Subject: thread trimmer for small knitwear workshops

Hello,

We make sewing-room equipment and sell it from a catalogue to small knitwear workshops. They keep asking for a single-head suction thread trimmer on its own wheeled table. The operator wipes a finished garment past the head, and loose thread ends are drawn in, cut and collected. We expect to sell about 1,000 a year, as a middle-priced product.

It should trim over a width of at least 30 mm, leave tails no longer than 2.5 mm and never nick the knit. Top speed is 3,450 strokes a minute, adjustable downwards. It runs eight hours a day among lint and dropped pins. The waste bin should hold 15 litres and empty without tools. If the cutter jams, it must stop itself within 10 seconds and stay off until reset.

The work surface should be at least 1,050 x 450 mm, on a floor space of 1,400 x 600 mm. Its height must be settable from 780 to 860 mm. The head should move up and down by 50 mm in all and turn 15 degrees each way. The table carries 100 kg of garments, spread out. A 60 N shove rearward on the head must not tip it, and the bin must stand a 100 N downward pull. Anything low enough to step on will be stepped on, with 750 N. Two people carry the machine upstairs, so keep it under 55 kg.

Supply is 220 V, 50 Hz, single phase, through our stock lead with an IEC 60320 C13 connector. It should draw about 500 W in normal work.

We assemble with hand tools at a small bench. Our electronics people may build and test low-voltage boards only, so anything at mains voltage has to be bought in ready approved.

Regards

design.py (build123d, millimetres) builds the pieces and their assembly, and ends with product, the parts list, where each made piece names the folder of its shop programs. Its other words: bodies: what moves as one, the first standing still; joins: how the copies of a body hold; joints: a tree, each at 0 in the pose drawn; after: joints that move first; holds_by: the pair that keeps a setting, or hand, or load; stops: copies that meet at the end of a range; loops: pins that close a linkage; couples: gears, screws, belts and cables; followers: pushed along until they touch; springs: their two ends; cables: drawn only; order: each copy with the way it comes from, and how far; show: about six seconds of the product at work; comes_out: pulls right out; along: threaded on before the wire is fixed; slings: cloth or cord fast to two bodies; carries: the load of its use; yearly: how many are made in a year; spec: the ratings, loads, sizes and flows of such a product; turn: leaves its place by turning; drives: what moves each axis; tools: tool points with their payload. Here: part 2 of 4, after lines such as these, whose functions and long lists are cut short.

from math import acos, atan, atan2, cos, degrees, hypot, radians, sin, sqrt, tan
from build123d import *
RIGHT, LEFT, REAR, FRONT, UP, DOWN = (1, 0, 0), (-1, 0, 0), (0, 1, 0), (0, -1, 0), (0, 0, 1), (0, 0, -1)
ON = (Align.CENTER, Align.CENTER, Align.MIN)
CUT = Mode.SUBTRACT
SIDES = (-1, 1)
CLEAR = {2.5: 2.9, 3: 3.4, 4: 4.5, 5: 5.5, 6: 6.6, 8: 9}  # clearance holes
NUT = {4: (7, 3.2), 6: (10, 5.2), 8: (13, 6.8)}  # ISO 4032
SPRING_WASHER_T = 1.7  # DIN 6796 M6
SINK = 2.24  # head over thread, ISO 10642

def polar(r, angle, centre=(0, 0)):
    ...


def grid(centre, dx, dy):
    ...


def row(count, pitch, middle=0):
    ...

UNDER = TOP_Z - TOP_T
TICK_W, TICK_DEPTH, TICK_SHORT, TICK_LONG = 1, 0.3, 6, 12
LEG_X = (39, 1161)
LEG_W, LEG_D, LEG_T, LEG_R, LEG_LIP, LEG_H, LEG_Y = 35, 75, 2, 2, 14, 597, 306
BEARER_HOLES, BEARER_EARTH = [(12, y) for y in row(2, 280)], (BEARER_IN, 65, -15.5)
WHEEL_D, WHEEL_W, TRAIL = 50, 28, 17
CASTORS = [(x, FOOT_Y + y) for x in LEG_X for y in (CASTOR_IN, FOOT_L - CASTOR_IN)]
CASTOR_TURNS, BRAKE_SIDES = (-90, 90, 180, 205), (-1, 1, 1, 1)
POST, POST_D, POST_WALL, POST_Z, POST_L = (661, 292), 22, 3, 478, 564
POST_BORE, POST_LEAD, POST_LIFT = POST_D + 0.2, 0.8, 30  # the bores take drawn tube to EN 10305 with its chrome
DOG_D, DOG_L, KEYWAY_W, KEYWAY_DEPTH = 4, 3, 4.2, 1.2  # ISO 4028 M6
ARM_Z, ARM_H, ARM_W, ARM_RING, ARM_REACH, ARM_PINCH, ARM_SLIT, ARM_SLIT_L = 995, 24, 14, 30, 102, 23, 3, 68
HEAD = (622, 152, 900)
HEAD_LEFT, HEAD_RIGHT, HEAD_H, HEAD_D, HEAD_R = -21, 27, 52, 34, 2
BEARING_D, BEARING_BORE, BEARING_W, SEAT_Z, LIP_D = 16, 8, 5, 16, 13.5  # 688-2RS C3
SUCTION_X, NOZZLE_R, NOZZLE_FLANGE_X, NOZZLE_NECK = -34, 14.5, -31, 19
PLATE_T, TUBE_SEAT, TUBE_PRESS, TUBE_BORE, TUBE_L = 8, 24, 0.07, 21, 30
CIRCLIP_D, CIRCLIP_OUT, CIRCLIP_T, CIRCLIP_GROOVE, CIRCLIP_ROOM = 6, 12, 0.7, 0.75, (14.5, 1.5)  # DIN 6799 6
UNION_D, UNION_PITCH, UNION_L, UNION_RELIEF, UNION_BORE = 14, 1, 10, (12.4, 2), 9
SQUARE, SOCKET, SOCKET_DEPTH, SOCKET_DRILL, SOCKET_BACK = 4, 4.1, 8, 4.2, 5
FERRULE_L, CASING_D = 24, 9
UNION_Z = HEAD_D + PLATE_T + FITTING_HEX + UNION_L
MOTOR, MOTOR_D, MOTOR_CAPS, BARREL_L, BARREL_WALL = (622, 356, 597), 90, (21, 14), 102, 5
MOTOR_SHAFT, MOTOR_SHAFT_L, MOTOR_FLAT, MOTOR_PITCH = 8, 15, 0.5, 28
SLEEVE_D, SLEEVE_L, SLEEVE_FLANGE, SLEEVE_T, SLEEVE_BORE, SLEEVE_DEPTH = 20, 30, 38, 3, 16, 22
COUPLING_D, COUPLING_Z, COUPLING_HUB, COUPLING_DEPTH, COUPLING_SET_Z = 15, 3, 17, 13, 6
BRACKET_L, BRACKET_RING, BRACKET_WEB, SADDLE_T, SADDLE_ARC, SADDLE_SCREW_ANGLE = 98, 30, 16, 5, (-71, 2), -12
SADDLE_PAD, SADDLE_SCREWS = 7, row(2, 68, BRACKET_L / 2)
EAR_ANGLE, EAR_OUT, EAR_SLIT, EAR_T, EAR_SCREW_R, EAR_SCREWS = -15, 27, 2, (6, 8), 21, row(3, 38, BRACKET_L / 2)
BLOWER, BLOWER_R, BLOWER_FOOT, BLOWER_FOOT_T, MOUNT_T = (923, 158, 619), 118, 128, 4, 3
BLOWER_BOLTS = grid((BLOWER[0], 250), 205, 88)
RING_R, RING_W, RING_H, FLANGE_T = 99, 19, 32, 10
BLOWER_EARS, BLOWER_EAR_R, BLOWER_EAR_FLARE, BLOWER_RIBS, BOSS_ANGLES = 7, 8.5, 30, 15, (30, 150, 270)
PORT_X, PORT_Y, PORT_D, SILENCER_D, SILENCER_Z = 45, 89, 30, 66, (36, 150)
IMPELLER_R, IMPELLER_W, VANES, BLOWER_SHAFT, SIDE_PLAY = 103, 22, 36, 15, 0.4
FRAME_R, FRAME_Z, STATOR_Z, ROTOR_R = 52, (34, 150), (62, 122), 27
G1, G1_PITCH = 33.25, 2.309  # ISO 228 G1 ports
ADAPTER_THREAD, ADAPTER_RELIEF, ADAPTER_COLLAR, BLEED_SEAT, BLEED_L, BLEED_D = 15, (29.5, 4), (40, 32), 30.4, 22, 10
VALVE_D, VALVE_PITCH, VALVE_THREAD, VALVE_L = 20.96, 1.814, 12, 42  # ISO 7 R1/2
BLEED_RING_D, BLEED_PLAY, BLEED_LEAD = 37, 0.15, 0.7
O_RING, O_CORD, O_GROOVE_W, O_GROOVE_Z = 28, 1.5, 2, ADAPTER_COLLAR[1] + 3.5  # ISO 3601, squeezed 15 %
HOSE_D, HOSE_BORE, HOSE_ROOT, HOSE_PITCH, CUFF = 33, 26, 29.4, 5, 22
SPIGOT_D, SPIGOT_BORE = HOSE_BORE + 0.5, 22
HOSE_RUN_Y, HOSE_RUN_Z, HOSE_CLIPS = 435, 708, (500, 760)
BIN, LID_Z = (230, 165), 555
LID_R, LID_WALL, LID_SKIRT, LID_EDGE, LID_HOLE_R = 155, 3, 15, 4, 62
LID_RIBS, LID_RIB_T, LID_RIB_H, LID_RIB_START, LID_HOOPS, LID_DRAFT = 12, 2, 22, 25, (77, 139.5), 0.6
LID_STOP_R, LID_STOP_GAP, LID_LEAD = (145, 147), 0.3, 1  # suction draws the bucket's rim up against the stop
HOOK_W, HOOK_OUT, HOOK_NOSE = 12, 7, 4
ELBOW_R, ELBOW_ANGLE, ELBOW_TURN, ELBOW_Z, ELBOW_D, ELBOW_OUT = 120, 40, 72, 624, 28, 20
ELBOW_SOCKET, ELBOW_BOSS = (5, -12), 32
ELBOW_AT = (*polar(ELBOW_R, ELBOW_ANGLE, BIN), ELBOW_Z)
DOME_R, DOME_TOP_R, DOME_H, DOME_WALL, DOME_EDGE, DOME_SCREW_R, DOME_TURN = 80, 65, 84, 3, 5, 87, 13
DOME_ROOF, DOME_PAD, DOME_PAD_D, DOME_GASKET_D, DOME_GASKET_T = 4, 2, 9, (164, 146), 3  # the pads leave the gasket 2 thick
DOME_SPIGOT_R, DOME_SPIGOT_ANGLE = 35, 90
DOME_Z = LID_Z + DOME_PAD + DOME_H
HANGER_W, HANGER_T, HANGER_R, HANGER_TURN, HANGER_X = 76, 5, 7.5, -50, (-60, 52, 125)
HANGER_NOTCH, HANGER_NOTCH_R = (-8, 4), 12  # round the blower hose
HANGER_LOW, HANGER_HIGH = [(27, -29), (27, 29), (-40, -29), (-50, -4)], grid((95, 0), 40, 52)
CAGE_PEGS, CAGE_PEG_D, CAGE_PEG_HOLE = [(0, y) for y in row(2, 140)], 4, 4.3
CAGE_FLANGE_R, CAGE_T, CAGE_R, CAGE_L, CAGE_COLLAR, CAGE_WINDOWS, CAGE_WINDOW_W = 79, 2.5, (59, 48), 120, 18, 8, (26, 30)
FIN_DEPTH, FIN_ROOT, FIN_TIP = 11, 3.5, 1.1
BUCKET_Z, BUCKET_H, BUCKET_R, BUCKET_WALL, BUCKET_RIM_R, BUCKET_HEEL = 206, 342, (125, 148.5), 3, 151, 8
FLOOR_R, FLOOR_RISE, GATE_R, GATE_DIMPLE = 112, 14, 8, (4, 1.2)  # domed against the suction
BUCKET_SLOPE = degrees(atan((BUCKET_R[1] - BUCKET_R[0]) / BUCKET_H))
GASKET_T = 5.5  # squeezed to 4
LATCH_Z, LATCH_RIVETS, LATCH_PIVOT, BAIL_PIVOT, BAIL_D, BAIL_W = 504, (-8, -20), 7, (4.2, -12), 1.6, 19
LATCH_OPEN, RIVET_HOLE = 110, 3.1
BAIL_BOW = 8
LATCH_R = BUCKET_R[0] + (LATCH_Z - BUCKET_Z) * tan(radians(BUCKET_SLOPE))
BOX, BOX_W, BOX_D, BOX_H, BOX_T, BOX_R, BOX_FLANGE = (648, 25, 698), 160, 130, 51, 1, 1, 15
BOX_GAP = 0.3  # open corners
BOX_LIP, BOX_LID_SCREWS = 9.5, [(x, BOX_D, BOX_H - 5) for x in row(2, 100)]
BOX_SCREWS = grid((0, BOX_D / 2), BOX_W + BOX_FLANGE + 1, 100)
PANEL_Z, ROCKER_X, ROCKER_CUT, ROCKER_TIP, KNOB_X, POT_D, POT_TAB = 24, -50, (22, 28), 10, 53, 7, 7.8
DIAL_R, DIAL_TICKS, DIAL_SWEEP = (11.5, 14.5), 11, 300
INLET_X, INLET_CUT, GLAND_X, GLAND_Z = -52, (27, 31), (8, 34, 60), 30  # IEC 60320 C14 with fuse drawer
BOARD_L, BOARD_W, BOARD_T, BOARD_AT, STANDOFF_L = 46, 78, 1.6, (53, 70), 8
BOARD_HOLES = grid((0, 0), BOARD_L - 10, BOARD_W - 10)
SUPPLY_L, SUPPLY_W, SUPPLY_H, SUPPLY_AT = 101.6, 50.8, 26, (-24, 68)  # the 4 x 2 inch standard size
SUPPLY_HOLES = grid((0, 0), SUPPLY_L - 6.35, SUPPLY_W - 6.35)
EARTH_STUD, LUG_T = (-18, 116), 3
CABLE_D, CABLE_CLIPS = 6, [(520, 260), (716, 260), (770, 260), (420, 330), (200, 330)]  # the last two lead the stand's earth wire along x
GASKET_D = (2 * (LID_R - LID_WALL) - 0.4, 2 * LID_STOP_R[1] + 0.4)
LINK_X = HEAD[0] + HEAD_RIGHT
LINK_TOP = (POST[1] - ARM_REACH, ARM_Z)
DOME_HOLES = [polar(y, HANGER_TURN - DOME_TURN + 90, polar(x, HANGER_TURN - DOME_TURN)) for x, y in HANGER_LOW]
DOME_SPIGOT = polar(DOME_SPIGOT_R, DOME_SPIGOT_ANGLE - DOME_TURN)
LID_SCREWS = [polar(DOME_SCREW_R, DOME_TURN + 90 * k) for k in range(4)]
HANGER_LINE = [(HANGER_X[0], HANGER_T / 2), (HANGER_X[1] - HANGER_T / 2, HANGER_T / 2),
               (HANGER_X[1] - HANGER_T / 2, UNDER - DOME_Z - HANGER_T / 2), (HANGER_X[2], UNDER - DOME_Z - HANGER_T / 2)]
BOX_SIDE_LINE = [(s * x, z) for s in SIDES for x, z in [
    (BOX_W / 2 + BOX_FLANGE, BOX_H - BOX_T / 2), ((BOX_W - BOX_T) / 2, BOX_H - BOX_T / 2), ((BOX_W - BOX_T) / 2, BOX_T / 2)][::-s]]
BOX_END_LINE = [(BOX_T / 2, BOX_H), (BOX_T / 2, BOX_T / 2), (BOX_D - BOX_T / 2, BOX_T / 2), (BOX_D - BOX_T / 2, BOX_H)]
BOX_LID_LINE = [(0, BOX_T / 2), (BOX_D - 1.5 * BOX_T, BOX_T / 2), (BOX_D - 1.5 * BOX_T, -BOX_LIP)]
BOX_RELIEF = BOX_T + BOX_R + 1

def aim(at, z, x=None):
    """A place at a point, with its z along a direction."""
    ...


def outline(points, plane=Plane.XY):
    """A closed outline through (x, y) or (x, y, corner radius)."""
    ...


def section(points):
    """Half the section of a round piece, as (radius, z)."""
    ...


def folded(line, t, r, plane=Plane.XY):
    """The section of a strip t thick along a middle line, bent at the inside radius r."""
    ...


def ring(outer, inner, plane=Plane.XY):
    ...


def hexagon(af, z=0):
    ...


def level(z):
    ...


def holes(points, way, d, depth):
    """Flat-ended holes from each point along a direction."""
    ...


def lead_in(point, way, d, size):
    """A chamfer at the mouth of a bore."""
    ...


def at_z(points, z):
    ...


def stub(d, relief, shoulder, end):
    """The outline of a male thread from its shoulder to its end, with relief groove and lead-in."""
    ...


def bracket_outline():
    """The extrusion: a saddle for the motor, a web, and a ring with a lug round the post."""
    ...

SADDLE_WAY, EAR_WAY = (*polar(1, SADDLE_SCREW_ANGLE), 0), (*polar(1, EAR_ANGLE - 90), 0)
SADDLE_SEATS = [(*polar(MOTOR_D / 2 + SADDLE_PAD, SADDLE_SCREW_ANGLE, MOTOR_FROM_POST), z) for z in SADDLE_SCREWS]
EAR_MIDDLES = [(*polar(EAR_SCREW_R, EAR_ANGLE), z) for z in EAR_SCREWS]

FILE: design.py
def make_motor_bracket():
    with BuildPart() as bracket:
        extrude(bracket_outline(), BRACKET_L, dir=UP)
        holes([(0, 0, 0)], UP, POST_BORE, BRACKET_L)
        lead_in((0, 0, BRACKET_L), DOWN, POST_BORE, POST_LEAD)
        with Locations(Rot(0, 0, EAR_ANGLE)):  # the slit parts the lug into two ears
            Box(EAR_OUT + 1, EAR_SLIT, BRACKET_L, align=(Align.MIN, Align.CENTER, Align.MIN), mode=CUT)
        holes(SADDLE_SEATS, -Vector(SADDLE_WAY), CLEAR[5], SADDLE_PAD + 1)
        holes(EAR_MIDDLES, EAR_WAY, CLEAR[5], EAR_SLIT + EAR_T[0])
        holes(EAR_MIDDLES, -Vector(EAR_WAY), 5, EAR_SLIT + EAR_T[1])
    return bracket.part


# Bucket, lid, dome and air fittings

def make_hanger():
    """A Z whose lower flange reaches across the dome's roof."""
    with BuildPart() as hanger:
        extrude(folded(HANGER_LINE, HANGER_T, HANGER_R, Plane.XZ), HANGER_W / 2, both=True)
        with BuildSketch():
            Rectangle(HANGER_W, 2 * HANGER_W, align=(Align.MAX, Align.CENTER))
            Circle(-HANGER_X[0] - 0.5, mode=CUT)
            with Locations(HANGER_NOTCH):
                RectangleRounded(HANGER_W, HANGER_W, HANGER_NOTCH_R, align=(Align.MAX, Align.MIN))
        extrude(amount=HANGER_T, mode=CUT)
        holes(at_z(HANGER_LOW, 0), UP, CLEAR[4], HANGER_T)
        holes(at_z(HANGER_HIGH, UNDER - DOME_Z), DOWN, 7, HANGER_T)
    return hanger.part


def make_dome():
    """The clean side of the filter; the blower hose leaves by the spigot on top."""
    with BuildPart() as dome:
        with BuildSketch():
            Circle(DOME_R + DOME_WALL)
            with PolarLocations(DOME_SCREW_R - 4, 4):
                SlotCenterToCenter(8, 13)
        extrude(amount=DOME_WALL)
        revolve(section([(0, 0), (DOME_R, 0), (DOME_TOP_R, DOME_H, DOME_EDGE), (0, DOME_H)]), Axis.Z)
        fillet(dome.faces().filter_by_position(Axis.Z, DOME_WALL, DOME_WALL)[0].inner_wires()[0].edges(), 1.5)
        with Locations((*DOME_SPIGOT, DOME_H)):
            Cone(SPIGOT_D / 2, SPIGOT_D / 2 - 0.2, CUFF, align=ON)
        revolve(section([(0, 0), (DOME_R - DOME_WALL, 0), (DOME_TOP_R - DOME_WALL + 0.7, DOME_H - DOME_ROOF, DOME_EDGE - DOME_WALL), (0, DOME_H - DOME_ROOF)]), Axis.Z, mode=CUT)
        with Locations((*DOME_SPIGOT, DOME_H - DOME_ROOF)):
            Cone(SPIGOT_BORE / 2, SPIGOT_BORE / 2 - 0.3, CUFF + DOME_ROOF, align=ON, mode=CUT)
        holes(at_z(DOME_HOLES, DOME_H), DOWN, CLEAR[4], DOME_ROOF)
        holes([(*polar(DOME_SCREW_R, 90 * k), 0) for k in range(4)], UP, CLEAR[4], DOME_WALL)
    return dome.part


def make_lid():
    """A well for the filter cage, pads for the dome, a groove for the gasket, a socket for the elbow and hooks for the latches.

    Ribs and two hoops stiffen it against the suction; the ribs' sloping ends centre the bucket."""
    well, under, stop = CAGE_FLANGE_R + 0.3, -LID_WALL, BUCKET_Z + BUCKET_H + LID_STOP_GAP - LID_Z
    socket, deep, lean = polar(ELBOW_R, ELBOW_ANGLE), under - LID_RIB_H, LID_RIB_H * tan(radians(LID_DRAFT))
    with BuildPart() as lid:
        with BuildSketch(level(under)):
            with PolarLocations(LID_HOOPS[0], LID_RIBS, LID_RIB_START):
                Rectangle(LID_R - LID_HOOPS[0], LID_RIB_T, align=(Align.MIN, Align.CENTER))
        extrude(amount=-LID_RIB_H, taper=LID_DRAFT)
        revolve(section([(LID_HOOPS[1], deep), (LID_STOP_R[0] + 0.2, stop), (LID_STOP_R[0] + 0.3, under), (LID_R + 1, under), (LID_R + 1, deep)]), Axis.Z, mode=CUT)
        for r in LID_HOOPS:
            revolve(section([(r - LID_RIB_T / 2, under), (r + LID_RIB_T / 2, under), (r + LID_RIB_T / 2 - lean, deep), (r - LID_RIB_T / 2 + lean, deep)]), Axis.Z)
        revolve(section([
            (LID_HOLE_R, -CAGE_T), (well, -CAGE_T), (well + 0.1, 0), (LID_R - 0.3, 0, LID_EDGE), (LID_R, -LID_SKIRT),
            (LID_R - LID_WALL + 0.3 + LID_LEAD, -LID_SKIRT), (LID_R - LID_WALL + 0.3, 2 * LID_LEAD - LID_SKIRT), (LID_R - LID_WALL, under, 0.5),
            (LID_STOP_R[1], under, 0.5), (LID_STOP_R[1] - 0.1, stop), (LID_STOP_R[0], stop), (LID_STOP_R[0] - 0.1, under),
            (well + LID_WALL, under, 1), (well + LID_WALL - 0.1, under - CAGE_T), (LID_HOLE_R, under - CAGE_T)]), Axis.Z)
        for z, end in zip((0, under), ELBOW_SOCKET):
            with BuildSketch(level(z)):
                with Locations(socket):
                    Circle(ELBOW_BOSS / 2)
            extrude(amount=end - z, taper=1.5)
        with Locations((*socket, ELBOW_SOCKET[1])):
            Cone(SPIGOT_D / 2 - 0.15, SPIGOT_D / 2 + 0.05, ELBOW_SOCKET[0] - ELBOW_SOCKET[1], align=ON, mode=CUT)
        for z, x0, height in ((-LID_SKIRT, LID_R - 1, LID_WALL), (LID_WALL - LID_SKIRT, LID_R + HOOK_OUT - LID_WALL, HOOK_NOSE)):
            with BuildSketch(level(z)):
                with PolarLocations((x0 + LID_R + HOOK_OUT) / 2, 2):
                    Rectangle(LID_R + HOOK_OUT - x0, HOOK_W)
            extrude(amount=height, taper=0 if z == -LID_SKIRT else 2)
        with Locations(*at_z(CAGE_PEGS, -CAGE_T)):
            Cylinder(CAGE_PEG_D / 2, CAGE_T, align=ON)
        with Locations(*LID_SCREWS):
            Cone(DOME_PAD_D / 2, DOME_PAD_D / 2 - 0.1, DOME_PAD, align=ON)
        holes(at_z(LID_SCREWS, DOME_PAD), DOWN, CLEAR[4], DOME_PAD + LID_WALL)
    return lid.part


ELBOW_LEGS = ((DOWN, ELBOW_Z - LID_Z - ELBOW_SOCKET[0], ELBOW_SOCKET[0] - ELBOW_SOCKET[1]), (RIGHT, ELBOW_OUT, CUFF))
ELBOW_BORE = SPIGOT_BORE - 1


def make_elbow():
    with BuildPart() as elbow:
        Sphere(ELBOW_D / 2 + 0.3, rotation=(90, 0, 0))
        for way, length, spigot in ELBOW_LEGS:
            with Locations(aim((0, 0, 0), way, REAR)):
                Cylinder(ELBOW_D / 2, length, align=ON)
                with Locations((0, 0, length)):
                    Cone(SPIGOT_D / 2, SPIGOT_D / 2 - 0.2, spigot, align=ON)
        for core in elbow_cores():
            add(core, mode=CUT)
    return elbow.part


def elbow_cores():
    """The two tapered bores: the long one runs on past the corner, and the short one meets it."""
    cores, slope = [], tan(radians(0.6))
    for (way, length, spigot), start, d in zip(ELBOW_LEGS, (-ELBOW_BORE / 2, 0), (ELBOW_BORE, ELBOW_BORE - 1)):
        end = length + spigot
        with BuildPart() as core:
            revolve(section([(0, start), (d / 2, start, ELBOW_BORE / 2 - 0.5 if start else 0), (d / 2 + (end - start) * slope, end), (0, end)]), Axis.Z)
        cores.append(aim((0, 0, 0), way, REAR) * core.part)
    return cores


def cage_r(z):
    return CAGE_R[0] + (CAGE_R[0] - CAGE_R[1]) * z / CAGE_L


def cage_shell():
    with BuildPart() as shell:
        revolve(section([(cage_r(CAGE_T) - CAGE_T, CAGE_T), (CAGE_FLANGE_R, CAGE_T), (CAGE_FLANGE_R, 0), (CAGE_R[0], 0, 1.2),
                         (CAGE_R[1], -CAGE_L), (CAGE_R[1] - CAGE_T, -CAGE_L)]), Axis.Z)
    return shell.part


def make_filter_cage():
    """Its flange lies in the lid's well, under the dome; the felt bag is drawn over its bars, which fins stiffen inside."""
    floor = CAGE_T - CAGE_L
    with BuildPart() as cage:
        add(cage_shell())
        for k in range(CAGE_WINDOWS):
            window = [(-CAGE_WINDOW_W[1] / 2, -CAGE_L), (CAGE_WINDOW_W[1] / 2, -CAGE_L), (CAGE_WINDOW_W[0] / 2, -CAGE_COLLAR), (-CAGE_WINDOW_W[0] / 2, -CAGE_COLLAR)]
            plane = Plane.YZ.rotated((0, 0, 360 * k / CAGE_WINDOWS))
            extrude(outline(window, plane), CAGE_R[0], dir=plane.z_dir, mode=CUT)
        with Locations((0, 0, -CAGE_L)):
            Cylinder(cage_r(floor) - CAGE_T, CAGE_T, align=ON)
        wall, rise = cage_r(floor) - CAGE_T, Vector(cage_r(0) - cage_r(floor), 0, -floor)
        fin = [(wall + 0.5, -FIN_ROOT / 2), (wall + 0.5, FIN_ROOT / 2), (wall - FIN_DEPTH, FIN_TIP / 2), (wall - FIN_DEPTH, -FIN_TIP / 2)]
        for angle in row(CAGE_WINDOWS, 360 / CAGE_WINDOWS):
            extrude(outline(fin, level(floor).rotated((0, 0, angle))), rise.length, dir=rise.normalized().rotate(Axis.Z, angle))
        holes(at_z(CAGE_PEGS, 0), UP, CAGE_PEG_HOLE, CAGE_T)
    return cage.part


def make_lid_gasket():
    with BuildPart() as gasket:
        extrude(ring(*GASKET_D), GASKET_T)
    return gasket.part


def make_dome_gasket():
    """Lies over the seam between lid and filter cage."""
    with BuildPart() as gasket:
        extrude(ring(*DOME_GASKET_D), DOME_GASKET_T)
    return gasket.part


def latch_place(angle):
    """On the bucket's wall: x outward, z up the wall."""
    return Rot(0, 0, angle) * Pos(LATCH_R, 0, LATCH_Z - BUCKET_Z) * Rot(0, BUCKET_SLOPE, 0)


RIVET_HOLES = [((latch_place(a) * Pos(0, 0, v)).position, latch_place(a).x_axis.direction) for a in (0, 180) for v in LATCH_RIVETS]


def bucket_moulding():
    slope, wall = tan(radians(BUCKET_SLOPE)), BUCKET_WALL / cos(radians(BUCKET_SLOPE))
    with BuildPart() as bucket:
        with BuildSketch(Plane.XZ):
            with BuildLine():
                FilletPolyline((FLOOR_R, 0), (BUCKET_R[0], 0), (BUCKET_R[1] - BUCKET_WALL * slope, BUCKET_H - BUCKET_WALL), radius=BUCKET_HEEL)
                Polyline((BUCKET_R[1] - BUCKET_WALL * slope, BUCKET_H - BUCKET_WALL), (BUCKET_RIM_R, BUCKET_H - BUCKET_WALL), (BUCKET_RIM_R, BUCKET_H), (BUCKET_R[1] - wall, BUCKET_H))
                FilletPolyline((BUCKET_R[1] - wall, BUCKET_H), (BUCKET_R[0] - wall + BUCKET_WALL * slope, BUCKET_WALL), (FLOOR_R, BUCKET_WALL), radius=BUCKET_HEEL - BUCKET_WALL)
                for z in (0, BUCKET_WALL):
                    TangentArc((GATE_R, z + FLOOR_RISE), (FLOOR_R, z), tangent=(1, 0))
                Polyline((GATE_R, FLOOR_RISE), (0, FLOOR_RISE), (0, FLOOR_RISE + BUCKET_WALL), (GATE_R, FLOOR_RISE + BUCKET_WALL))
            make_face()
        revolve(axis=Axis.Z)
    return bucket.part


def make_bucket():
    with BuildPart() as bucket:
        add(bucket_moulding())
        for at, out in RIVET_HOLES:
            holes([at + out], -out, RIVET_HOLE, BUCKET_WALL + 2)
        with Locations((0, 0, FLOOR_RISE)):  # where the sprue is drilled off
            Cone(GATE_DIMPLE[0] / 2, 0, GATE_DIMPLE[1], align=ON, mode=CUT)
    return bucket.part


ADAPTER_SEAT_END = ADAPTER_COLLAR[1] + BLEED_L
BLEED_Z = ADAPTER_COLLAR[1] + BLEED_L / 2
VALVE_PORT = (0, -ADAPTER_COLLAR[0] / 2, ADAPTER_COLLAR[1] / 2)
ADAPTER_PROFILE = [(ADAPTER_COLLAR[0] / 2, 0), (ADAPTER_COLLAR[0] / 2, ADAPTER_COLLAR[1]), (BLEED_SEAT / 2, ADAPTER_COLLAR[1]),
                   (BLEED_SEAT / 2, ADAPTER_SEAT_END - 0.5), (BLEED_SEAT / 2 - 0.5, ADAPTER_SEAT_END), (SPIGOT_D / 2, ADAPTER_SEAT_END),
                   (SPIGOT_D / 2, ADAPTER_SEAT_END + CUFF - 2), (SPIGOT_D / 2 - 1, ADAPTER_SEAT_END + CUFF)]


def make_inlet_adapter():
    """G1 into the blower's inlet silencer, with a port for the relief valve and a bleed hole that sets the suction."""
    with BuildPart() as adapter:
        revolve(section([(SPIGOT_BORE / 2, -ADAPTER_THREAD), *stub(G1, ADAPTER_RELIEF, 0, -ADAPTER_THREAD)[::-1], *ADAPTER_PROFILE,
                         (SPIGOT_BORE / 2, ADAPTER_SEAT_END + CUFF)]), Axis.Z)
        extrude(ring(BLEED_RING_D, O_RING, level(O_GROOVE_Z)), O_GROOVE_W / 2, both=True, mode=CUT)
        holes([(0, 0, BLEED_Z)], RIGHT, BLEED_D, BLEED_SEAT)
        holes([VALVE_PORT], REAR, VALVE_D, ADAPTER_COLLAR[0] / 2)
    return adapter.part


def make_bleed_ring():
    """An O-ring keeps its setting; turned, its hole uncovers the bleed hole."""
    with BuildPart() as band:
        extrude(ring(BLEED_RING_D, BLEED_SEAT + BLEED_PLAY), (BLEED_L - 1) / 2, both=True)
        chamfer(band.edges().filter_by(GeomType.CIRCLE).sort_by(SortBy.RADIUS)[:2], BLEED_LEAD)
        holes([(0, 0, 0)], REAR, BLEED_D, BLEED_RING_D)
    return band.part


# Controls

DIAL_ANGLES = row(DIAL_TICKS, DIAL_SWEEP / (DIAL_TICKS - 1), 90)
STANDOFFS = [(at[0] + x, at[1] + y) for at, places in ((BOARD_AT, BOARD_HOLES), (SUPPLY_AT, SUPPLY_HOLES)) for x, y in places]


def make_control_box():
    """Shut against pins and lint; its steel walls shed the supply's heat."""
    with BuildPart() as box:
        floor = BOX_T / 2
        with Locations((0, BOX_D / 2)):
            Box(BOX_W - 2 * BOX_RELIEF, BOX_D - 2 * BOX_RELIEF, BOX_T, align=ON)
        for line, plane, width in ((BOX_SIDE_LINE, Plane.XZ.offset(-BOX_D / 2), BOX_D), (BOX_END_LINE, Plane.YZ, BOX_W)):
            half = len(line) // 2
            for wall, way in ((line[:half], 1), (line[:half - 1:-1], -1)):  # a bend between the corner reliefs, and the wall above it
                x = wall[-1][0]
                extrude(folded([(x, BOX_RELIEF), (x, floor), (x + way * (BOX_RELIEF - floor), floor)], BOX_T, BOX_R, plane), width / 2 - BOX_RELIEF, both=True)
                extrude(folded([*wall[:-1], (x, BOX_RELIEF)], BOX_T, BOX_R, plane), width / 2 - BOX_T - BOX_GAP, both=True)
        for x, y, (w, h) in ((ROCKER_X, 0, ROCKER_CUT), (INLET_X, BOX_D, INLET_CUT)):
            with Locations((x, y, PANEL_Z)):
                Box(w, 2 * BOX_T, h, mode=CUT)
        holes(BOX_LID_SCREWS, FRONT, 3.2, BOX_T)
        holes([(KNOB_X, 0, PANEL_Z)], REAR, POT_D + 0.2, BOX_T)
        holes([(KNOB_X - POT_TAB, 0, PANEL_Z)], REAR, 2.4, BOX_T)
        holes([(x, BOX_D, GLAND_Z) for x in GLAND_X], FRONT, 12.2, BOX_T)
        holes(at_z(STANDOFFS, 0), UP, 4.2, BOX_T)
        holes([(*EARTH_STUD, 0)], UP, 4, BOX_T)
        holes(at_z(BOX_SCREWS, BOX_H), DOWN, CLEAR[4], BOX_T)
        with BuildSketch(Plane.XZ):  # the speed dial
            for angle in DIAL_ANGLES:
                with Locations(polar(sum(DIAL_R) / 2, angle, (KNOB_X, PANEL_Z))):
                    Rectangle(DIAL_R[1] - DIAL_R[0], 0.3, rotation=angle)
        extrude(amount=-TICK_DEPTH, mode=CUT)
    return box.part


def make_box_lid():
    """Keeps the live parts from the wooden top; two screws in its bare lip hold it on the box, and earth it."""
    flat = BOX_D - 2 * BOX_T - BOX_R
    with BuildPart() as lid:
        with BuildSketch():
            with Locations((0, flat / 2)):
                RectangleRounded(BOX_W + 2 * BOX_FLANGE, flat, 2)
        extrude(amount=BOX_T)
        extrude(folded(BOX_LID_LINE, BOX_T, BOX_R, Plane.YZ), BOX_W / 2 - BOX_T - BOX_GAP, both=True)
        holes([(x, y, z - BOX_H) for x, y, z in BOX_LID_SCREWS], FRONT, 2.2, 2 * BOX_T)
        holes(at_z(BOX_SCREWS, 0), UP, CLEAR[4], BOX_T)
    return lid.part


def make_speed_board():
    with BuildPart() as board:
        Box(BOARD_L, BOARD_W, BOARD_T, align=ON)
        holes(at_z(BOARD_HOLES, 0), UP, 3.2, BOARD_T)
    return board.part


# Bought: standard parts

def turned(points):
    with BuildPart() as part:
        revolve(section(points), Axis.Z)
    return part.part


def sleeve(outer, inner, length):
    with BuildPart() as part:
        extrude(ring(outer, inner), length)
    return part.part


def screw(d, length, head, key, top, tip=None):
    """A shank along -z under a turned head, with a hexagon socket or (key = 0) a cross recess."""
    tip = tip or (0.1 * d, 0.1 * d)
    with BuildPart() as part:
        revolve(section([(0, -length), (d / 2 - tip[0], -length), (d / 2, tip[1] - length), *head, (0, top)]), Axis.Z)
        if key:
            extrude(hexagon(key, top), 0.4 * d, dir=DOWN, mode=CUT)
        else:
            with BuildSketch(level(top)):
                Rectangle(d, d / 5)
                Rectangle(d / 5, d)
            extrude(amount=-0.45 * d, mode=CUT)
    return part.part


def make_cap_screw(d, length):
    head, key = {3: (5.5, 2.5), 4: (7, 3), 5: (8.5, 4), 6: (10, 5), 8: (13, 6)}[d]
    return screw(d, length, [(d / 2, 0), (head / 2, 0), (head / 2, d, d / 10)], key, d)


def make_button_screw(d, length):
    head, key = {3: (5.7, 2), 4: (7.6, 2.5), 5: (9.5, 3), 6: (10.5, 4), 8: (14, 5)}[d]
    return screw(d, length, [(d / 2, 0), (head / 2, 0), (head / 2, 0.15 * d), (0.3 * head, 0.55 * d, 0.3 * d)], key, 0.55 * d)


def make_pan_screw(d, length, head, height, tip=None):
    return screw(d, length, [(d / 2, 0), (head / 2, 0), (head / 2, height, 0.6 * height)], 0, height, tip)


def make_tapping_screw(d, length):
    return make_pan_screw(d, length, 1.9 * d, 0.83 * d, (0.4 * d, 0.8 * d))


def make_countersunk_screw(d, length):
    return screw(d, length, [(d / 2, (1 - SINK) * d / 2), (SINK * d / 2, 0)], {2.5: 1.5, 3: 2, 8: 5}[d], 0)


def make_set_screw(d, length):
    return screw(d, length, [(d / 2, 0)], d / 2, 0)


def make_dog_screw(d, length):
    with BuildPart() as part:
        add(make_set_screw(d, length))
        extrude(ring(d + 1, DOG_D, level(-length)), DOG_L, mode=CUT)
    return part.part


def make_hex_bolt(d, length):
    with BuildPart() as bolt:
        extrude(hexagon(NUT[d][0]), 0.66 * d)
        with Locations((0, 0, -length)):
            Cylinder(d / 2, length, align=ON)
    return bolt.part


def make_nut(d, collar=0):
    af, height = NUT[d]
    with BuildPart() as nut:
        extrude(hexagon(af), height)
        if collar:
            with Locations((0, 0, height)):
                Cone(0.47 * af, 0.4 * af, collar, align=ON)
        holes([(0, 0, 0)], UP, d, height + collar)
    return nut.part


def make_spring_washer():
    return turned([(3.2, 0.2), (7, 0), (7, SPRING_WASHER_T - 0.2), (3.2, SPRING_WASHER_T)])


def make_dome_nut():
    with BuildPart() as nut:
        extrude(hexagon(10), 4.8)
        revolve(section([(0, 0), (4.75, 0), (4.75, 12, 4.5), (0, 12)]), Axis.Z)
        holes([(0, 0, 0)], UP, 6, 7.2)
    return nut.part


def make_dowel(d, length):
    return turned([(0, 0), (d / 2 - 0.3, 0), (d / 2, 0.3), (d / 2, length - 0.3), (d / 2 - 0.3, length), (0, length)])


def make_rivet(d, grip):
    r, h = 0.87 * d, 0.6 * d
    return turned([(0, h), (r, h, 0.9 * h), (r, 0), (d / 2, 0), (d / 2, -grip), (r, -grip), (r, -grip - h, 0.9 * h), (0, -grip - h)])


def make_rivet_nut(d, body):
    """Its flange stands on z = 0, and its body goes down through the wall."""
    return turned([(d / 2, 1.5), (body / 2 + 2, 1.5), (body / 2 + 2, 0), (body / 2, 0), (body / 2, -13), (d / 2, -13)])


def make_o_ring():
    with BuildPart() as seal:
        Torus((O_RING + O_CORD) / 2, O_CORD / 2)
    return seal.part

def make_circlip():
    with BuildPart() as clip:
        extrude(ring(CIRCLIP_OUT, CIRCLIP_D), CIRCLIP_T)
        Box(CIRCLIP_OUT, 5.3, 2, align=(Align.MIN, Align.CENTER, Align.CENTER), mode=CUT)
    return clip.part


def make_outer_ring():
    """With its seals, which stand back from the faces."""
    r, back = LIP_D / 2, 0.3
    return turned([(BEARING_D / 2, 0), (BEARING_D / 2, BEARING_W), (r, BEARING_W), (r, BEARING_W - back), (5.5, BEARING_W - back), (5.5, back), (r, back), (r, 0)])


def make_relief_valve():
    """A spring-loaded poppet, drawn shut; the room's air comes in by the holes round its cap."""
    with BuildPart() as valve:
        revolve(section([(7, 0), (7, -VALVE_THREAD), (VALVE_D / 2, -VALVE_THREAD), (VALVE_D / 2, 0), (13, 0), (13, VALVE_L - 8, 2), (5, VALVE_L - 8), (5, VALVE_L), (0, VALVE_L), (0, 0)]), Axis.Z)
        extrude(hexagon(27), 7)
        for angle in range(0, 360, 60):
            holes([(*polar(13, angle), 15)], (*polar(-1, angle), 0), 7, 4)
    return valve.part


def make_gland():
    with BuildPart() as gland:
        revolve(section([(0, -8), (6, -8), (6, 5.5), (8.35, 5.5), (8.35, 22, 4), (0, 22)]), Axis.Z)
        extrude(hexagon(15), 3.5)
        holes([(0, 0, -8)], UP, CABLE_D + 0.5, 30)
    return gland.part


def make_thin_nut(d, af, height):
    with BuildPart() as nut:
        extrude(hexagon(af), height)
        holes([(0, 0, 0)], UP, d, height)
    return nut.part


def make_post_plug():
    """Three thin ribs take up the tube's tolerance."""
    r = POST_D / 2 - POST_WALL
    ribs = [point for z in (-3, -6.5, -10) for point in ((r - 1, z), (r + 0.2, z), (r + 0.2, z - 0.5), (r - 1, z - 1.2))]
    return turned([(0, 1.5), (POST_D / 2, 1.5, 1), (POST_D / 2, 0), (r - 1, 0), *ribs, (r - 1, -12), (r - 2.3, -12), (r - 2.3, 0), (0, 0)])


def make_oil_cup():
    with BuildPart() as cup:
        revolve(section([(0.5, -4.5), (2.5, -4.5), (2.5, 3), (6, 4), (6, 15), (6.5, 15), (6.5, 18), (3, 22, 2), (0, 22), (0, 16), (5, 16), (5, 5), (0.5, 4)]), Axis.Z)
        extrude(hexagon(10), 3.5)
        holes([(0, 0, 0)], UP, 1, 4)
    return cup.part


# Bought: castors, trailing along +x

def make_castor_stem():
    with BuildPart() as stem:
        revolve(section([(0, 62.2), (4, 62.2), (4, 66), (16, 66), (16, 69.5, 2), (6, 69.5), (6, 86), (0, 86)]), Axis.Z)
        extrude(hexagon(17, 69.5), 3)
    return stem.part


def make_castor_fork():
    cheek = [(-16, 62), (16, 62), (TRAIL + 9, 32), (TRAIL + 9, WHEEL_D / 2 - 9, 7), (TRAIL - 7, WHEEL_D / 2 - 9, 7)]
    with BuildPart() as fork:
        revolve(section([(4.05, 62), (20.5, 62), (20.5, 63.5), (16, 65.95), (4.05, 65.95)]), Axis.Z)
        for side in SIDES:
            extrude(outline(cheek, Plane.XZ.offset(side * (WHEEL_W / 2 + 1.5))), 1, both=True)
        with Locations(aim((TRAIL, 0, WHEEL_D / 2), REAR)):
            Cylinder(3, WHEEL_W + 12)
    return fork.part


def make_castor_wheel():
    r, w = WHEEL_D / 2, WHEEL_W / 2
    return turned([(3.05, -w), (8, -w), (9, 3 - w), (18, 3 - w), (19, -w), (r, -w, 4), (r, w, 4), (19, w), (18, w - 3), (9, w - 3), (8, w), (3.05, w)])


def make_castor_brake():
    """A rocking pedal on the axle's end."""
    with BuildPart() as pedal:
        with BuildSketch():
            SlotOverall(50, 9)
            Circle(8)
            Circle(3, mode=CUT)
        extrude(amount=1.5)
        with Locations(*[(x, 3.5, 0) for x in row(2, 34)]):
            Box(11, 1.5, 18, align=ON)
    return pedal.part


# Bought: toggle latches, on the bucket's wall

def make_latch_base():
    with BuildPart() as base:
        with Locations((0.5, 0, -10)):
            Box(1, 14, 32)
        for side in SIDES:
            extrude(outline([(0, -5), (LATCH_PIVOT + 2.5, -3, 2), (LATCH_PIVOT + 2.5, 3, 2), (0, 5)], Plane.XZ.offset(side * 6.5)), 0.5, both=True)
        with Locations(aim((LATCH_PIVOT, 0, 0), REAR)):
            Cylinder(1.25, 16.4)
        holes([(0, 0, v) for v in LATCH_RIVETS], RIGHT, RIVET_HOLE, 1)
    return base.part


def make_latch_lever():
    with BuildPart() as lever:
        extrude(outline([(4, 3.5, 2), (11, 3.5, 3), (11, -16), (6, -36), (4, -36), (1.5, -15, 2)], Plane.XZ), 8.2, both=True)
        extrude(outline([(0, 5), (12, 5), (12, -4), (10, -4), (10, -16), (5, -36), (0, -36)], Plane.XZ), 7.2, both=True, mode=CUT)
        holes([(LATCH_PIVOT, -9, 0)], REAR, 2.6, 18)
        holes([(BAIL_PIVOT[0], -9, BAIL_PIVOT[1])], REAR, BAIL_D + 0.1, 18)
    return lever.part


BAIL_BAR = (latch_place(0).inverse() * Pos(LID_R + BAIL_D / 2, 0, LID_Z - BUCKET_Z - LID_SKIRT + LID_WALL + BAIL_D / 2)).position


def make_latch_bail():
    """Its pull passes between the lever's pivot and the wall, so the lever stays shut; its bowed sides keep it taut under suction."""
    bow = ((BAIL_PIVOT[0] + BAIL_BAR.X) / 2, BAIL_W / 2 + 1 + BAIL_BOW, (BAIL_PIVOT[1] + BAIL_BAR.Z) / 2)
    side = [(BAIL_PIVOT[0], 5, BAIL_PIVOT[1]), (BAIL_PIVOT[0], BAIL_W / 2 + 1, BAIL_PIVOT[1]), bow, (BAIL_BAR.X, BAIL_W / 2 + 1, BAIL_BAR.Z)]
    with BuildPart() as bail:
        with BuildLine() as wire:
            FilletPolyline(*side, *[(x, -y, z) for x, y, z in side[::-1]], radius=1.5)
        with BuildSketch(Plane(origin=side[0], z_dir=REAR)):
            Circle(BAIL_D / 2)
        sweep(path=wire.line)
    return bail.part


# Bought: cutter motor

BARREL_Z = (-MOTOR_CAPS[0] - BARREL_L, -MOTOR_CAPS[0])
MOTOR_END = BARREL_Z[0] - MOTOR_CAPS[1]
MOTOR_BEARINGS = (-11, MOTOR_END + 3)
MOTOR_LEAD = (35, 14)
BARREL_THREADS = [(POST_Z + z - MOTOR[2]) for z in SADDLE_SCREWS]


def make_motor_barrel():
    with BuildPart() as barrel:
        extrude(ring(MOTOR_D, MOTOR_D - 2 * BARREL_WALL, level(BARREL_Z[0])), BARREL_L)
        holes([(0, 0, z) for z in BARREL_THREADS], SADDLE_WAY, 5, MOTOR_D)
    return barrel.part


def make_motor_top_cap():
    r, low = MOTOR_D / 2, BARREL_Z[1]
    with BuildPart() as cap:
        revolve(section([(4.5, 1.5), (SLEEVE_BORE / 2 - 0.02, 1.5), (SLEEVE_BORE / 2 - 0.02, 0), (22, 0), (23, -3), (r - 5, -3), (r - 4, 0), (r, 0, 2), (r, low),
                         (r - BARREL_WALL, low), (r - BARREL_WALL, -7), (19, -7), (19, -12), (11, -12), (11, -4), (4.5, -4)]), Axis.Z)
        with BuildSketch(level(-3)):
            with PolarLocations(31.5, 4, 45):
                Rectangle(20, 5)
        extrude(amount=3)
        holes([(x, 0, 0) for x in row(2, MOTOR_PITCH)], DOWN, 4, 9)
        holes([(*MOTOR_LEAD, 0)], DOWN, CABLE_D + 0.5, 8)
    return cap.part


def make_motor_end_cap():
    """With the two brush holders."""
    r, top = MOTOR_D / 2, BARREL_Z[0]
    with BuildPart() as cap:
        revolve(section([(0, MOTOR_END), (r, MOTOR_END, 4), (r, top), (r - BARREL_WALL, top), (r - BARREL_WALL, MOTOR_END + 4), (15, MOTOR_END + 4),
                         (15, MOTOR_END + 10), (11, MOTOR_END + 10), (11, MOTOR_END + 3), (6, MOTOR_END + 3), (6, MOTOR_END + 2), (0, MOTOR_END + 2)]), Axis.Z)
        for side in SIDES:
            extrude(outline([(side * x, MOTOR_END + z) for x, z in ((24, 3), (34, 3), (34, 26), (12.1, 26), (12.1, 17), (24, 17))], Plane.XZ), 4, both=True)
    return cap.part


def make_motor_magnet():
    with BuildPart() as magnet:
        revolve(section([(31, -90), (MOTOR_D / 2 - BARREL_WALL, -90), (MOTOR_D / 2 - BARREL_WALL, -36), (31, -36)]), Axis.Z, 130)
    return magnet.part


def make_armature():
    """Shaft with its flat, slotted stack, winding heads and commutator."""
    r = MOTOR_SHAFT / 2
    with BuildPart() as armature:
        revolve(section([(0, MOTOR_END + 3), (r, MOTOR_END + 3), (r, -123), (12, -123), (12, -108), (8, -108), (8, -104), (26, -104, 6), (26, -88), (30.3, -88),
                         (30.3, -38), (26, -38), (26, -22, 6), (r, -22), (r, MOTOR_SHAFT_L - 0.5), (r - 0.5, MOTOR_SHAFT_L), (0, MOTOR_SHAFT_L)]), Axis.Z)
        with PolarLocations(29, 12):
            with Locations((0, 0, -63)):
                Box(4, 2.5, 50, mode=CUT)
        with Locations((r, 0, COUPLING_Z)):
            Box(2 * MOTOR_FLAT, MOTOR_SHAFT, MOTOR_SHAFT_L, align=ON, mode=CUT)
    return armature.part


# Bought: flexible shaft, z outward from the face that its nut draws up to

def make_union_nut():
    with BuildPart() as nut:
        revolve(section([(UNION_D / 2, -7), (9, -7), (9, 3), (6, 5), (6, FERRULE_L - 1), (5.2, FERRULE_L), (CASING_D / 2, FERRULE_L), (CASING_D / 2, 6),
                         (3.1, 6), (3.1, 0), (UNION_D / 2, 0)]), Axis.Z)
        with PolarLocations(9.3, 18):
            Cylinder(0.7, 14, mode=CUT)
    return nut.part


def make_core_end():
    with BuildPart() as end:
        with Locations((0, 0, 1 - SOCKET_BACK - SOCKET_DEPTH)):
            Box(SQUARE, SQUARE, SOCKET_DEPTH + 1, align=ON)
        with Locations((0, 0, 2 - SOCKET_BACK)):
            Cylinder(3, FERRULE_L - 2, align=ON)
            Cylinder(4, SOCKET_BACK - 2.2, align=ON)
    return end.part


# Bought: side-channel blower

PORTS = [(side * PORT_X, PORT_Y) for side in SIDES]
EARS = [polar(BLOWER_R + 3, 90 + 360 * k / BLOWER_EARS) for k in range(BLOWER_EARS)]
FOOT_HOLES = [(x - BLOWER[0], BLOWER_FOOT, y - BLOWER[1]) for x, y in BLOWER_BOLTS]


def blower_half(side):
    """The ring that holds the side channel, with its ears, on one side of the joint."""
    ring_section = [(0, 0, 0), (BLOWER_R, 0, 0), (BLOWER_R, RING_H, RING_W + 1), (RING_R - RING_W, RING_H, RING_W - 3), (RING_R - RING_W, 15, 0), (0, 15, 0)]
    apex = BLOWER_EAR_R / sin(radians(BLOWER_EAR_FLARE))
    root = (apex + BLOWER_EAR_R) * tan(radians(BLOWER_EAR_FLARE))
    ear = outline([(-BLOWER_EAR_R, -root), (apex, 0, BLOWER_EAR_R), (-BLOWER_EAR_R, root)])
    with BuildPart() as half:
        revolve(section([(r, side * z, corner) for r, z, corner in ring_section]), Axis.Z)
        with BuildSketch():  # the ears flare into the rim
            with Locations(*[Pos(x, y) * Rot(Z=degrees(atan2(y, x))) for x, y in EARS[1:]]):
                add(ear)
        extrude(amount=side * FLANGE_T)
    return half.part


def blower_room():
    """The impeller's room and the side channel, which the stripper closes between the ports."""
    with BuildPart() as room:
        with BuildSketch(Plane.XZ.rotated((0, 0, 120))):
            with Locations((RING_R - 0.5, 0)):
                Ellipse(15.5, 27)
        revolve(axis=Axis.Z, revolution_arc=300)
        Cylinder(IMPELLER_R + SIDE_PLAY, IMPELLER_W + 2 * SIDE_PLAY)
    return room.part


def make_blower_cover():
    with BuildPart() as cover:
        add(blower_half(-1))
        extrude(outline([(-52, 82), (52, 82), (68, BLOWER_FOOT - 2), (-68, BLOWER_FOOT - 2)]), RING_H - 1, dir=DOWN)  # neck
        extrude(outline([(-66, 40), (66, 40), (29, 99), (-29, 99)], level(-24)), 12, dir=DOWN, mode=CUT)  # flat over the stripper
        with BuildSketch(level(-27)):  # recess for the rating plate
            Polygon((-32, 92), (32, 92), (48, BLOWER_FOOT), (-48, BLOWER_FOOT), align=None)
            Circle(103, mode=CUT)
        extrude(amount=-8, mode=CUT)
        extrude(ring(157, 148, level(-14)), 10.5, dir=DOWN)
        with Locations((0, 0, -26)):
            Cylinder(49, 12, align=ON)
        with BuildSketch(level(-14)):
            with PolarLocations(61.5, BLOWER_RIBS, BOSS_ANGLES[0]):
                Rectangle(28, 3)
        extrude(amount=-9)
        revolve(section([(0, -25), (25, -25), (24, -36, 2), (0, -36)]), Axis.Z)  # bearing boss
        for r, size, z in ((29, (15, 23), -33), (74, (20, 16), -32)):
            with BuildSketch(level(-14)):
                with PolarLocations(r, 3, BOSS_ANGLES[0]):
                    RectangleRounded(*size, 1.5)
            extrude(amount=z + 14)
        holes([(*polar(72, a), -32) for a in BOSS_ANGLES], UP, 6.8, 14)
        holes([(*polar(30, a), -33) for a in BOSS_ANGLES], UP, 8, 1.5)
        holes([(*polar(38, a), -26) for a in (0, 180, 235, 305)], UP, 8, 0.6)
        holes(at_z(EARS[1:], -FLANGE_T), UP, 5, 3)
        add(blower_room(), mode=CUT)
        holes([(0, 0, -30)], UP, 35, 20)
    return cover.part


def make_blower_housing():
    with BuildPart() as housing:
        add(blower_half(1))
        Cylinder(FRAME_R, FRAME_Z[0], align=ON)
        with Locations(*PORTS):
            Cylinder(SILENCER_D / 2, SILENCER_Z[0], align=ON)
        with Locations((0, BLOWER_FOOT - BLOWER_FOOT_T / 2, 28)):  # foot plate and its web
            Box(230, BLOWER_FOOT_T, 128, align=ON)
        with Locations((0, BLOWER_FOOT - 20, 0)):
            Box(2 * PORT_X, 36, SILENCER_Z[0], align=ON)
        with Locations((0, BLOWER_FOOT - 20, SILENCER_Z[0])):
            Box(8, 36, 100, align=ON)
        with Locations(*at_z(EARS[1:], FLANGE_T)):  # heads of the cover screws
            Cylinder(4.25, 5, align=ON)
        add(blower_room(), mode=CUT)
        holes(at_z(PORTS, 0), UP, PORT_D, SILENCER_Z[0])
        holes([(0, 0, 0)], UP, 28, FRAME_Z[0])
        holes(FOOT_HOLES, FRONT, 10, BLOWER_FOOT_T)
    return housing.part


def make_silencer():
    """Lined with foam behind a mesh; G1 in its end."""
    r, length = SILENCER_D / 2, SILENCER_Z[1] - SILENCER_Z[0]
    return turned([(PORT_D / 2, 0), (r, 0), (r, length - 10, 3), (22, length - 10), (22, length), (G1 / 2, length), (G1 / 2, length - 18), (PORT_D / 2, length - 18)])


def make_blower_frame():
    with BuildPart() as frame:
        revolve(section([(FRAME_R - 4, FRAME_Z[0]), (FRAME_R, FRAME_Z[0]), (FRAME_R, FRAME_Z[1]), (8, FRAME_Z[1]), (8, FRAME_Z[1] - 2), (17.5, FRAME_Z[1] - 2),
                         (17.5, FRAME_Z[1] - 13), (22, FRAME_Z[1] - 13), (22, FRAME_Z[1] - 4), (FRAME_R - 4, FRAME_Z[1] - 4)]), Axis.Z)
        with BuildSketch(level(FRAME_Z[0] + 4)):
            with PolarLocations(FRAME_R + 3, 21, 30, 315):
                Rectangle(8, 2.5)
        extrude(amount=FRAME_Z[1] - FRAME_Z[0] - 4)
    return frame.part


def make_blower_stator():
    z0, z1 = STATOR_Z
    return turned([(ROTOR_R + 0.3, z0), (30, z0), (30, z0 - 14, 5), (44, z0 - 14, 5), (44, z0), (FRAME_R - 4, z0), (FRAME_R - 4, z1), (44, z1),
                   (44, z1 + 14, 5), (30, z1 + 14, 5), (30, z1), (ROTOR_R + 0.3, z1)])


def make_blower_rotor():
    r, (z0, z1) = BLOWER_SHAFT / 2, STATOR_Z
    return turned([(0, -29), (r, -29), (r, z0 - 6), (25, z0 - 6), (25, z0), (ROTOR_R, z0), (ROTOR_R, z1), (25, z1), (25, z1 + 6), (r, z1 + 6), (r, 176), (0, 176)])


def make_impeller():
    w, root = IMPELLER_W / 2, IMPELLER_R - 22
    half = [(BLOWER_SHAFT / 2, w), (16, w), (18, 2.5), (root - 8, 2.5), (root - 6, w), (root, w), (root + 9, 1.5, 6), (IMPELLER_R, 1.5)]
    with BuildPart() as impeller:
        revolve(section(half + [(r, -z, *corner) for r, z, *corner in half[::-1]]), Axis.Z)
        with PolarLocations(root + 10.4, VANES):
            Box(23, 2, IMPELLER_W)
    return impeller.part


def make_blower_fan():
    with BuildPart() as fan:
        revolve(section([(BLOWER_SHAFT / 2, 156), (48, 156), (48, 158), (12, 158), (12, 176), (BLOWER_SHAFT / 2, 176)]), Axis.Z)
        with PolarLocations(29.5, 9):
            with Locations((0, 0, 158)):
                Box(36, 1.5, 16, align=ON)
    return fan.part


def make_fan_cowl():
    r = FRAME_R + 7
    with BuildPart() as cowl:
        revolve(section([(r, FRAME_Z[1] - 8), (r + 1, FRAME_Z[1] - 8), (r + 1, 188, 10), (0, 188), (0, 187), (r, 187, 9)]), Axis.Z)
        with BuildSketch(level(186)):
            with PolarLocations(32, 16):
                SlotOverall(28, 5)
        extrude(amount=3, mode=CUT)
    return cowl.part


TERMINAL_LEAD = (FRAME_R + 22, -10, 136)


def make_terminal_box():
    """Holds the run capacitor and the terminals."""
    with BuildPart() as box:
        with Locations((FRAME_R + 7, -10, 96)):
            Box(32, 64, 80, align=(Align.MIN, Align.CENTER, Align.CENTER))
        fillet(box.edges().filter_by(Axis.X), 6)
        with Locations((FRAME_R, 0, 96)):
            Box(8, 16, 50, align=(Align.MIN, Align.CENTER, Align.CENTER))
        holes([TERMINAL_LEAD], DOWN, CABLE_D + 1, 20)
    return box.part


# Bought: hoses, clips and filter

def hose(start, out, through, end, into, cuff=CUFF):
    """A corrugated hose with a smooth bore and a plain length at each end."""
    first, last = Vector(start) + Vector(out) * cuff, Vector(end) - Vector(into) * CUFF
    path = Edge.make_spline([first, *map(Vector, through), last], [Vector(out), Vector(into)], scale=False)
    steps = 4 * round(path.length / HOSE_PITCH / 2)
    stations = [(Vector(start), Vector(out)), *((path @ (k / steps), path % (k / steps)) for k in range(steps + 1)), (Vector(end), Vector(into))]
    planes, across = [], Plane(origin=start, z_dir=out).x_dir
    for point, way in stations:
        across = (across - way * across.dot(way)).normalized()
        planes.append(Plane(origin=point - Vector(start), x_dir=across, z_dir=way))
    sizes = [HOSE_D, *(HOSE_ROOT if k % 2 else HOSE_D for k in range(steps + 1)), HOSE_D]
    outside = [Edge.make_circle(d / 2, plane) for d, plane in zip(sizes, planes)]
    inside = [Edge.make_circle(HOSE_BORE / 2, plane) for plane in planes[:1] + planes[1:-1:4] + planes[-1:]]
    walls = [Face.make_surface_from_curves(a, b) for rings in (outside, inside) for a, b in zip(rings, rings[1:])]
    ends = [Face(Wire(outside[k]), [Wire(inside[k])]) for k in (0, -1)]
    return Solid(Shell(walls + ends)).fix()


ELBOW_WAY = (*polar(1, ELBOW_TURN), 0)
HEAD_HOSE = ((HEAD[0] + SUCTION_X, HEAD[1] + HEAD_D + PLATE_T + TUBE_L - CUFF, HEAD[2]), (*polar(ELBOW_OUT, ELBOW_TURN, ELBOW_AT), ELBOW_Z))
CUFF_END = (HEAD_HOSE[0][0], HEAD_HOSE[0][1] + CUFF - 4, HEAD[2])
INLET = (BLOWER[0] - PORT_X, BLOWER[1] + SILENCER_Z[1], BLOWER[2] + PORT_Y)
BLOWER_HOSE = ((*polar(DOME_SPIGOT_R, DOME_SPIGOT_ANGLE, BIN), DOME_Z), (INLET[0], INLET[1] + ADAPTER_SEAT_END, INLET[2]))


def make_head_hose():
    through = [(588, 270, 894), (584, 325, 853), (575, 351, 790), (571, 354, 745), (544, 359, 684), (508, 364, 647), (451, 372, 617), (402, 373, 610), (364, 358, 613), (345, 322, 620)]
    return hose(CUFF_END, REAR, through, HEAD_HOSE[1], tuple(-Vector(ELBOW_WAY)), 4)


def make_blower_hose():
    run = [(x, HOSE_RUN_Y, HOSE_RUN_Z) for x in (470, HOSE_CLIPS[0], 560, 630, 700, HOSE_CLIPS[1], 800)]
    through = [(240, 212, 703), (270, 245, 719), (316, 312, 713), (366, 384, HOSE_RUN_Z), (418, 425, HOSE_RUN_Z), *run, (856, 421, HOSE_RUN_Z)]
    return hose(BLOWER_HOSE[0], UP, through, BLOWER_HOSE[1], FRONT)


def make_hose_clamp():
    with BuildPart() as clamp:
        extrude(ring(HOSE_D + 1.4, HOSE_D), 4.5, both=True)
        with Locations(aim((HOSE_D / 2 + 4.2, 0, 0), REAR)):
            Cylinder(4, 16)
            with Locations((0, 0, 8)):
                Cylinder(3.2, 4, align=ON)
    return clamp.part


def make_hose_clip():
    """An open ring on a hollow foot, through which its screw goes; x along the hose, z down from the top."""
    drop = UNDER - HOSE_RUN_Z
    with BuildPart() as clip:
        with BuildSketch(Plane.YZ):
            with Locations((0, drop)):
                Circle(HOSE_D / 2 + 3)
            Rectangle(18, drop, align=(Align.CENTER, Align.MIN))
            with Locations((0, drop)):
                Circle(HOSE_D / 2 + 0.1, mode=CUT)
                Rectangle(HOSE_D - 5, HOSE_D, align=(Align.CENTER, Align.MIN), mode=CUT)
        extrude(amount=7, both=True)
        holes([(0, 0, 0)], UP, CLEAR[4], 3)
        holes([(0, 0, 3)], UP, 10, drop)
    return clip.part


def make_cable_clip():
    """A P-clip; the cable runs along y, z is down from the top."""
    r = CABLE_D / 2
    with BuildPart() as clip:
        with BuildSketch(Plane.XZ):
            with Locations((11, r + 1)):
                Circle(r + 1)
            with Locations((3, 1)):
                Rectangle(16, 2)
            with Locations((11, r + 1)):
                Circle(r, mode=CUT)
        extrude(amount=5, both=True)
        holes([(0, 0, 0)], UP, CLEAR[4], 2)
    return clip.part


def make_filter_bag():
    """Felt, with an elastic cuff that grips the cage's collar and lies against the lid."""
    top, t, stretch = -LID_WALL, 2, 1
    return turned([(cage_r(top) - stretch, top), (LID_HOLE_R + 4, top), (LID_HOLE_R + 3, -CAGE_COLLAR), (cage_r(-CAGE_COLLAR) + t, -CAGE_COLLAR),
                   (CAGE_R[1] + t, -CAGE_L - t, 2), (0, -CAGE_L - t), (0, -CAGE_L), (CAGE_R[1], -CAGE_L),
                   (cage_r(-CAGE_COLLAR), -CAGE_COLLAR), (cage_r(-CAGE_COLLAR) - stretch, stretch - CAGE_COLLAR)])


# Bought: panel parts, z out of the panel

def panel_barbs(h):
    """Two sprung barbs that catch behind the panel."""
    for side in SIDES:
        extrude(outline([(side * (h / 2 - 0.5), -BOX_T), (side * (h / 2 + 0.5), -BOX_T), (side * (h / 2 - 0.5), -BOX_T - 8)], Plane.YZ), 4, both=True)


def make_rocker_case():
    w, h = ROCKER_CUT
    with BuildPart() as case:
        with BuildSketch():
            RectangleRounded(w + 3, h + 3, 1.5)
        extrude(amount=2)
        with Locations((0, 0, -10)):
            Box(w, h, 20)
        panel_barbs(h)
        with Locations(*at_z(grid((0, 0), 12, 14), -24)):  # tabs
            Box(0.8, 6.3, 8)
        with Locations((0, 0, -6)):
            Box(w - 4, h - 3, 8, align=ON, mode=CUT)
        with Locations(aim((0, 0, 0), RIGHT)):
            Cylinder(1.5, w - 3)
    return case.part


def make_rocker():
    """Tips about x; each heel lands on the floor of the case."""
    heel = (10, -(6 - 10 * sin(radians(ROCKER_TIP))) / cos(radians(ROCKER_TIP)))
    with BuildPart() as rocker:
        extrude(outline([(-heel[0], heel[1]), heel, (11.3, 5, 1), (0, 3.8), (-11.3, 5, 1)], Plane.YZ), ROCKER_CUT[0] / 2 - 2.2, both=True)
        holes([(-ROCKER_CUT[0], 0, 0)], RIGHT, 3.1, 2 * ROCKER_CUT[0])
    return rocker.part


def make_pot_case():
    with BuildPart() as pot:
        revolve(section([(0, -10), (8.5, -10), (8.5, 0), (POT_D / 2, 0), (POT_D / 2, 6), (3.03, 6), (3.03, -4), (0, -4)]), Axis.Z)
        with Locations((-POT_TAB, 0, 0)):
            Box(1, 2, 1, align=ON)
        with Locations((0, 11, -2)):  # terminal board
            Box(15, 10, 1.5)
    return pot.part


def make_pot_shaft():
    return turned([(0, -3.95), (3, -3.95), (3, 14), (0, 14)])


def make_knob():
    with BuildPart() as knob:
        revolve(section([(6.5, 0), (9.5, 0), (9.5, 3), (8, 4), (7.3, 16, 1), (0, 16), (0, 12), (3, 12), (3, 5), (6.5, 5)]), Axis.Z)
        with PolarLocations(8.6, 10):
            with Locations((0, 0, 4)):
                Cylinder(1.4, 12, align=ON, mode=CUT)
        with Locations((0, 4, 16)):  # pointer
            Box(1, 7, 1, mode=CUT)
    return knob.part


def make_mains_inlet():
    w, h = INLET_CUT
    with BuildPart() as inlet:
        Box(w + 3, h + 3, 2.5, align=ON)
        with Locations((0, 0, -8.5)):
            Box(w, h, 17)
        panel_barbs(h)
        with Locations(*[(x, 0, -20) for x in row(3, 7)]):  # tabs
            Box(0.8, 4.8, 6)
        extrude(outline([(-12, -4), (12, -4), (12, 7), (7, 12), (-7, 12), (-12, 7)], level(2.5)), 16, dir=DOWN, mode=CUT)
        with Locations((-7, 2, -13.5), (7, 2, -13.5), (0, 6, -13.5)):
            Box(2, 4, 13, align=ON)
        with Locations((0, -10.5, 2.5)):  # fuse drawer
            Box(22, 8, 1, align=ON)
    return inlet.part


SUPPLY_HEADER_X, SUPPLY_HEADER_H = SUPPLY_L / 2 - 5, 10


def make_power_supply():
    """Its board, with plugs at both ends, filter choke, reservoir capacitor, heat sinks and transformer."""
    with BuildPart() as supply:
        Box(SUPPLY_L, SUPPLY_W, BOARD_T, align=ON)
        holes(at_z(SUPPLY_HOLES, 0), UP, 3.3, BOARD_T)
        for x, y, size in ((-SUPPLY_HEADER_X, 0, (8, 14, SUPPLY_HEADER_H)), (SUPPLY_HEADER_X, 0, (8, 24, SUPPLY_HEADER_H)), (-30, 8, (14, 18, 20)),
                           (-2, 22, (64, 2.5, SUPPLY_H)), (10, -22, (40, 2.5, SUPPLY_H)), (14, 2, (27, 30, 24))):
            with Locations((x, y, BOARD_T)):
                Box(*size, align=ON)
        for x, y, d, height in ((-12, 5, 18, 25), (-28, -12, 13, 16), (35, 8, 10, 20), (35, -6, 10, 20)):
            with Locations((x, y, BOARD_T)):
                Cylinder(d / 2, height, align=ON)
    return supply.part


# Places of the sub-assemblies

head = aim(HEAD, REAR, RIGHT)
motor = Pos(*MOTOR)
blower = aim(BLOWER, REAR, LEFT)
control = Pos(*BOX)
lid = Pos(*BIN, LID_Z)
hanger = Pos(*BIN, DOME_Z) * Rot(0, 0, HANGER_TURN)
bucket = Pos(*BIN, BUCKET_Z)
bracket = Pos(*POST, POST_Z)
adapter = aim(INLET, REAR, DOWN)
legs = [Pos(x, LEG_Y, 0) * Rot(0, 0, angle) for x, angle in zip(LEG_X, (0, 180))]
castors = [Pos(*at) * Rot(0, 0, angle) for at, angle in zip(CASTORS, CASTOR_TURNS)]
latches = [bucket * latch_place(angle) for angle in (180, 0)]
unions = [motor * Pos(0, 0, SLEEVE_L + UNION_L), head * Pos(0, 0, UNION_Z)]
rocker = control * aim((ROCKER_X, 0, PANEL_Z), FRONT, RIGHT)
pot = control * aim((KNOB_X, BOX_T, PANEL_Z), FRONT, RIGHT)
ARM_NUTS = [(POST[0] - ARM_W / 2, POST[1] - ARM_PINCH, ARM_Z), (LINK_X, *LINK_TOP)]
stand_earth = legs[0] * Pos(0, 0, UNDER) * aim(BEARER_EARTH, RIGHT, FRONT)
LUG_Z = (BOX_T, BOX_T + LUG_T + NUT[4][1])  # the inlet's earth lies under a nut of its own
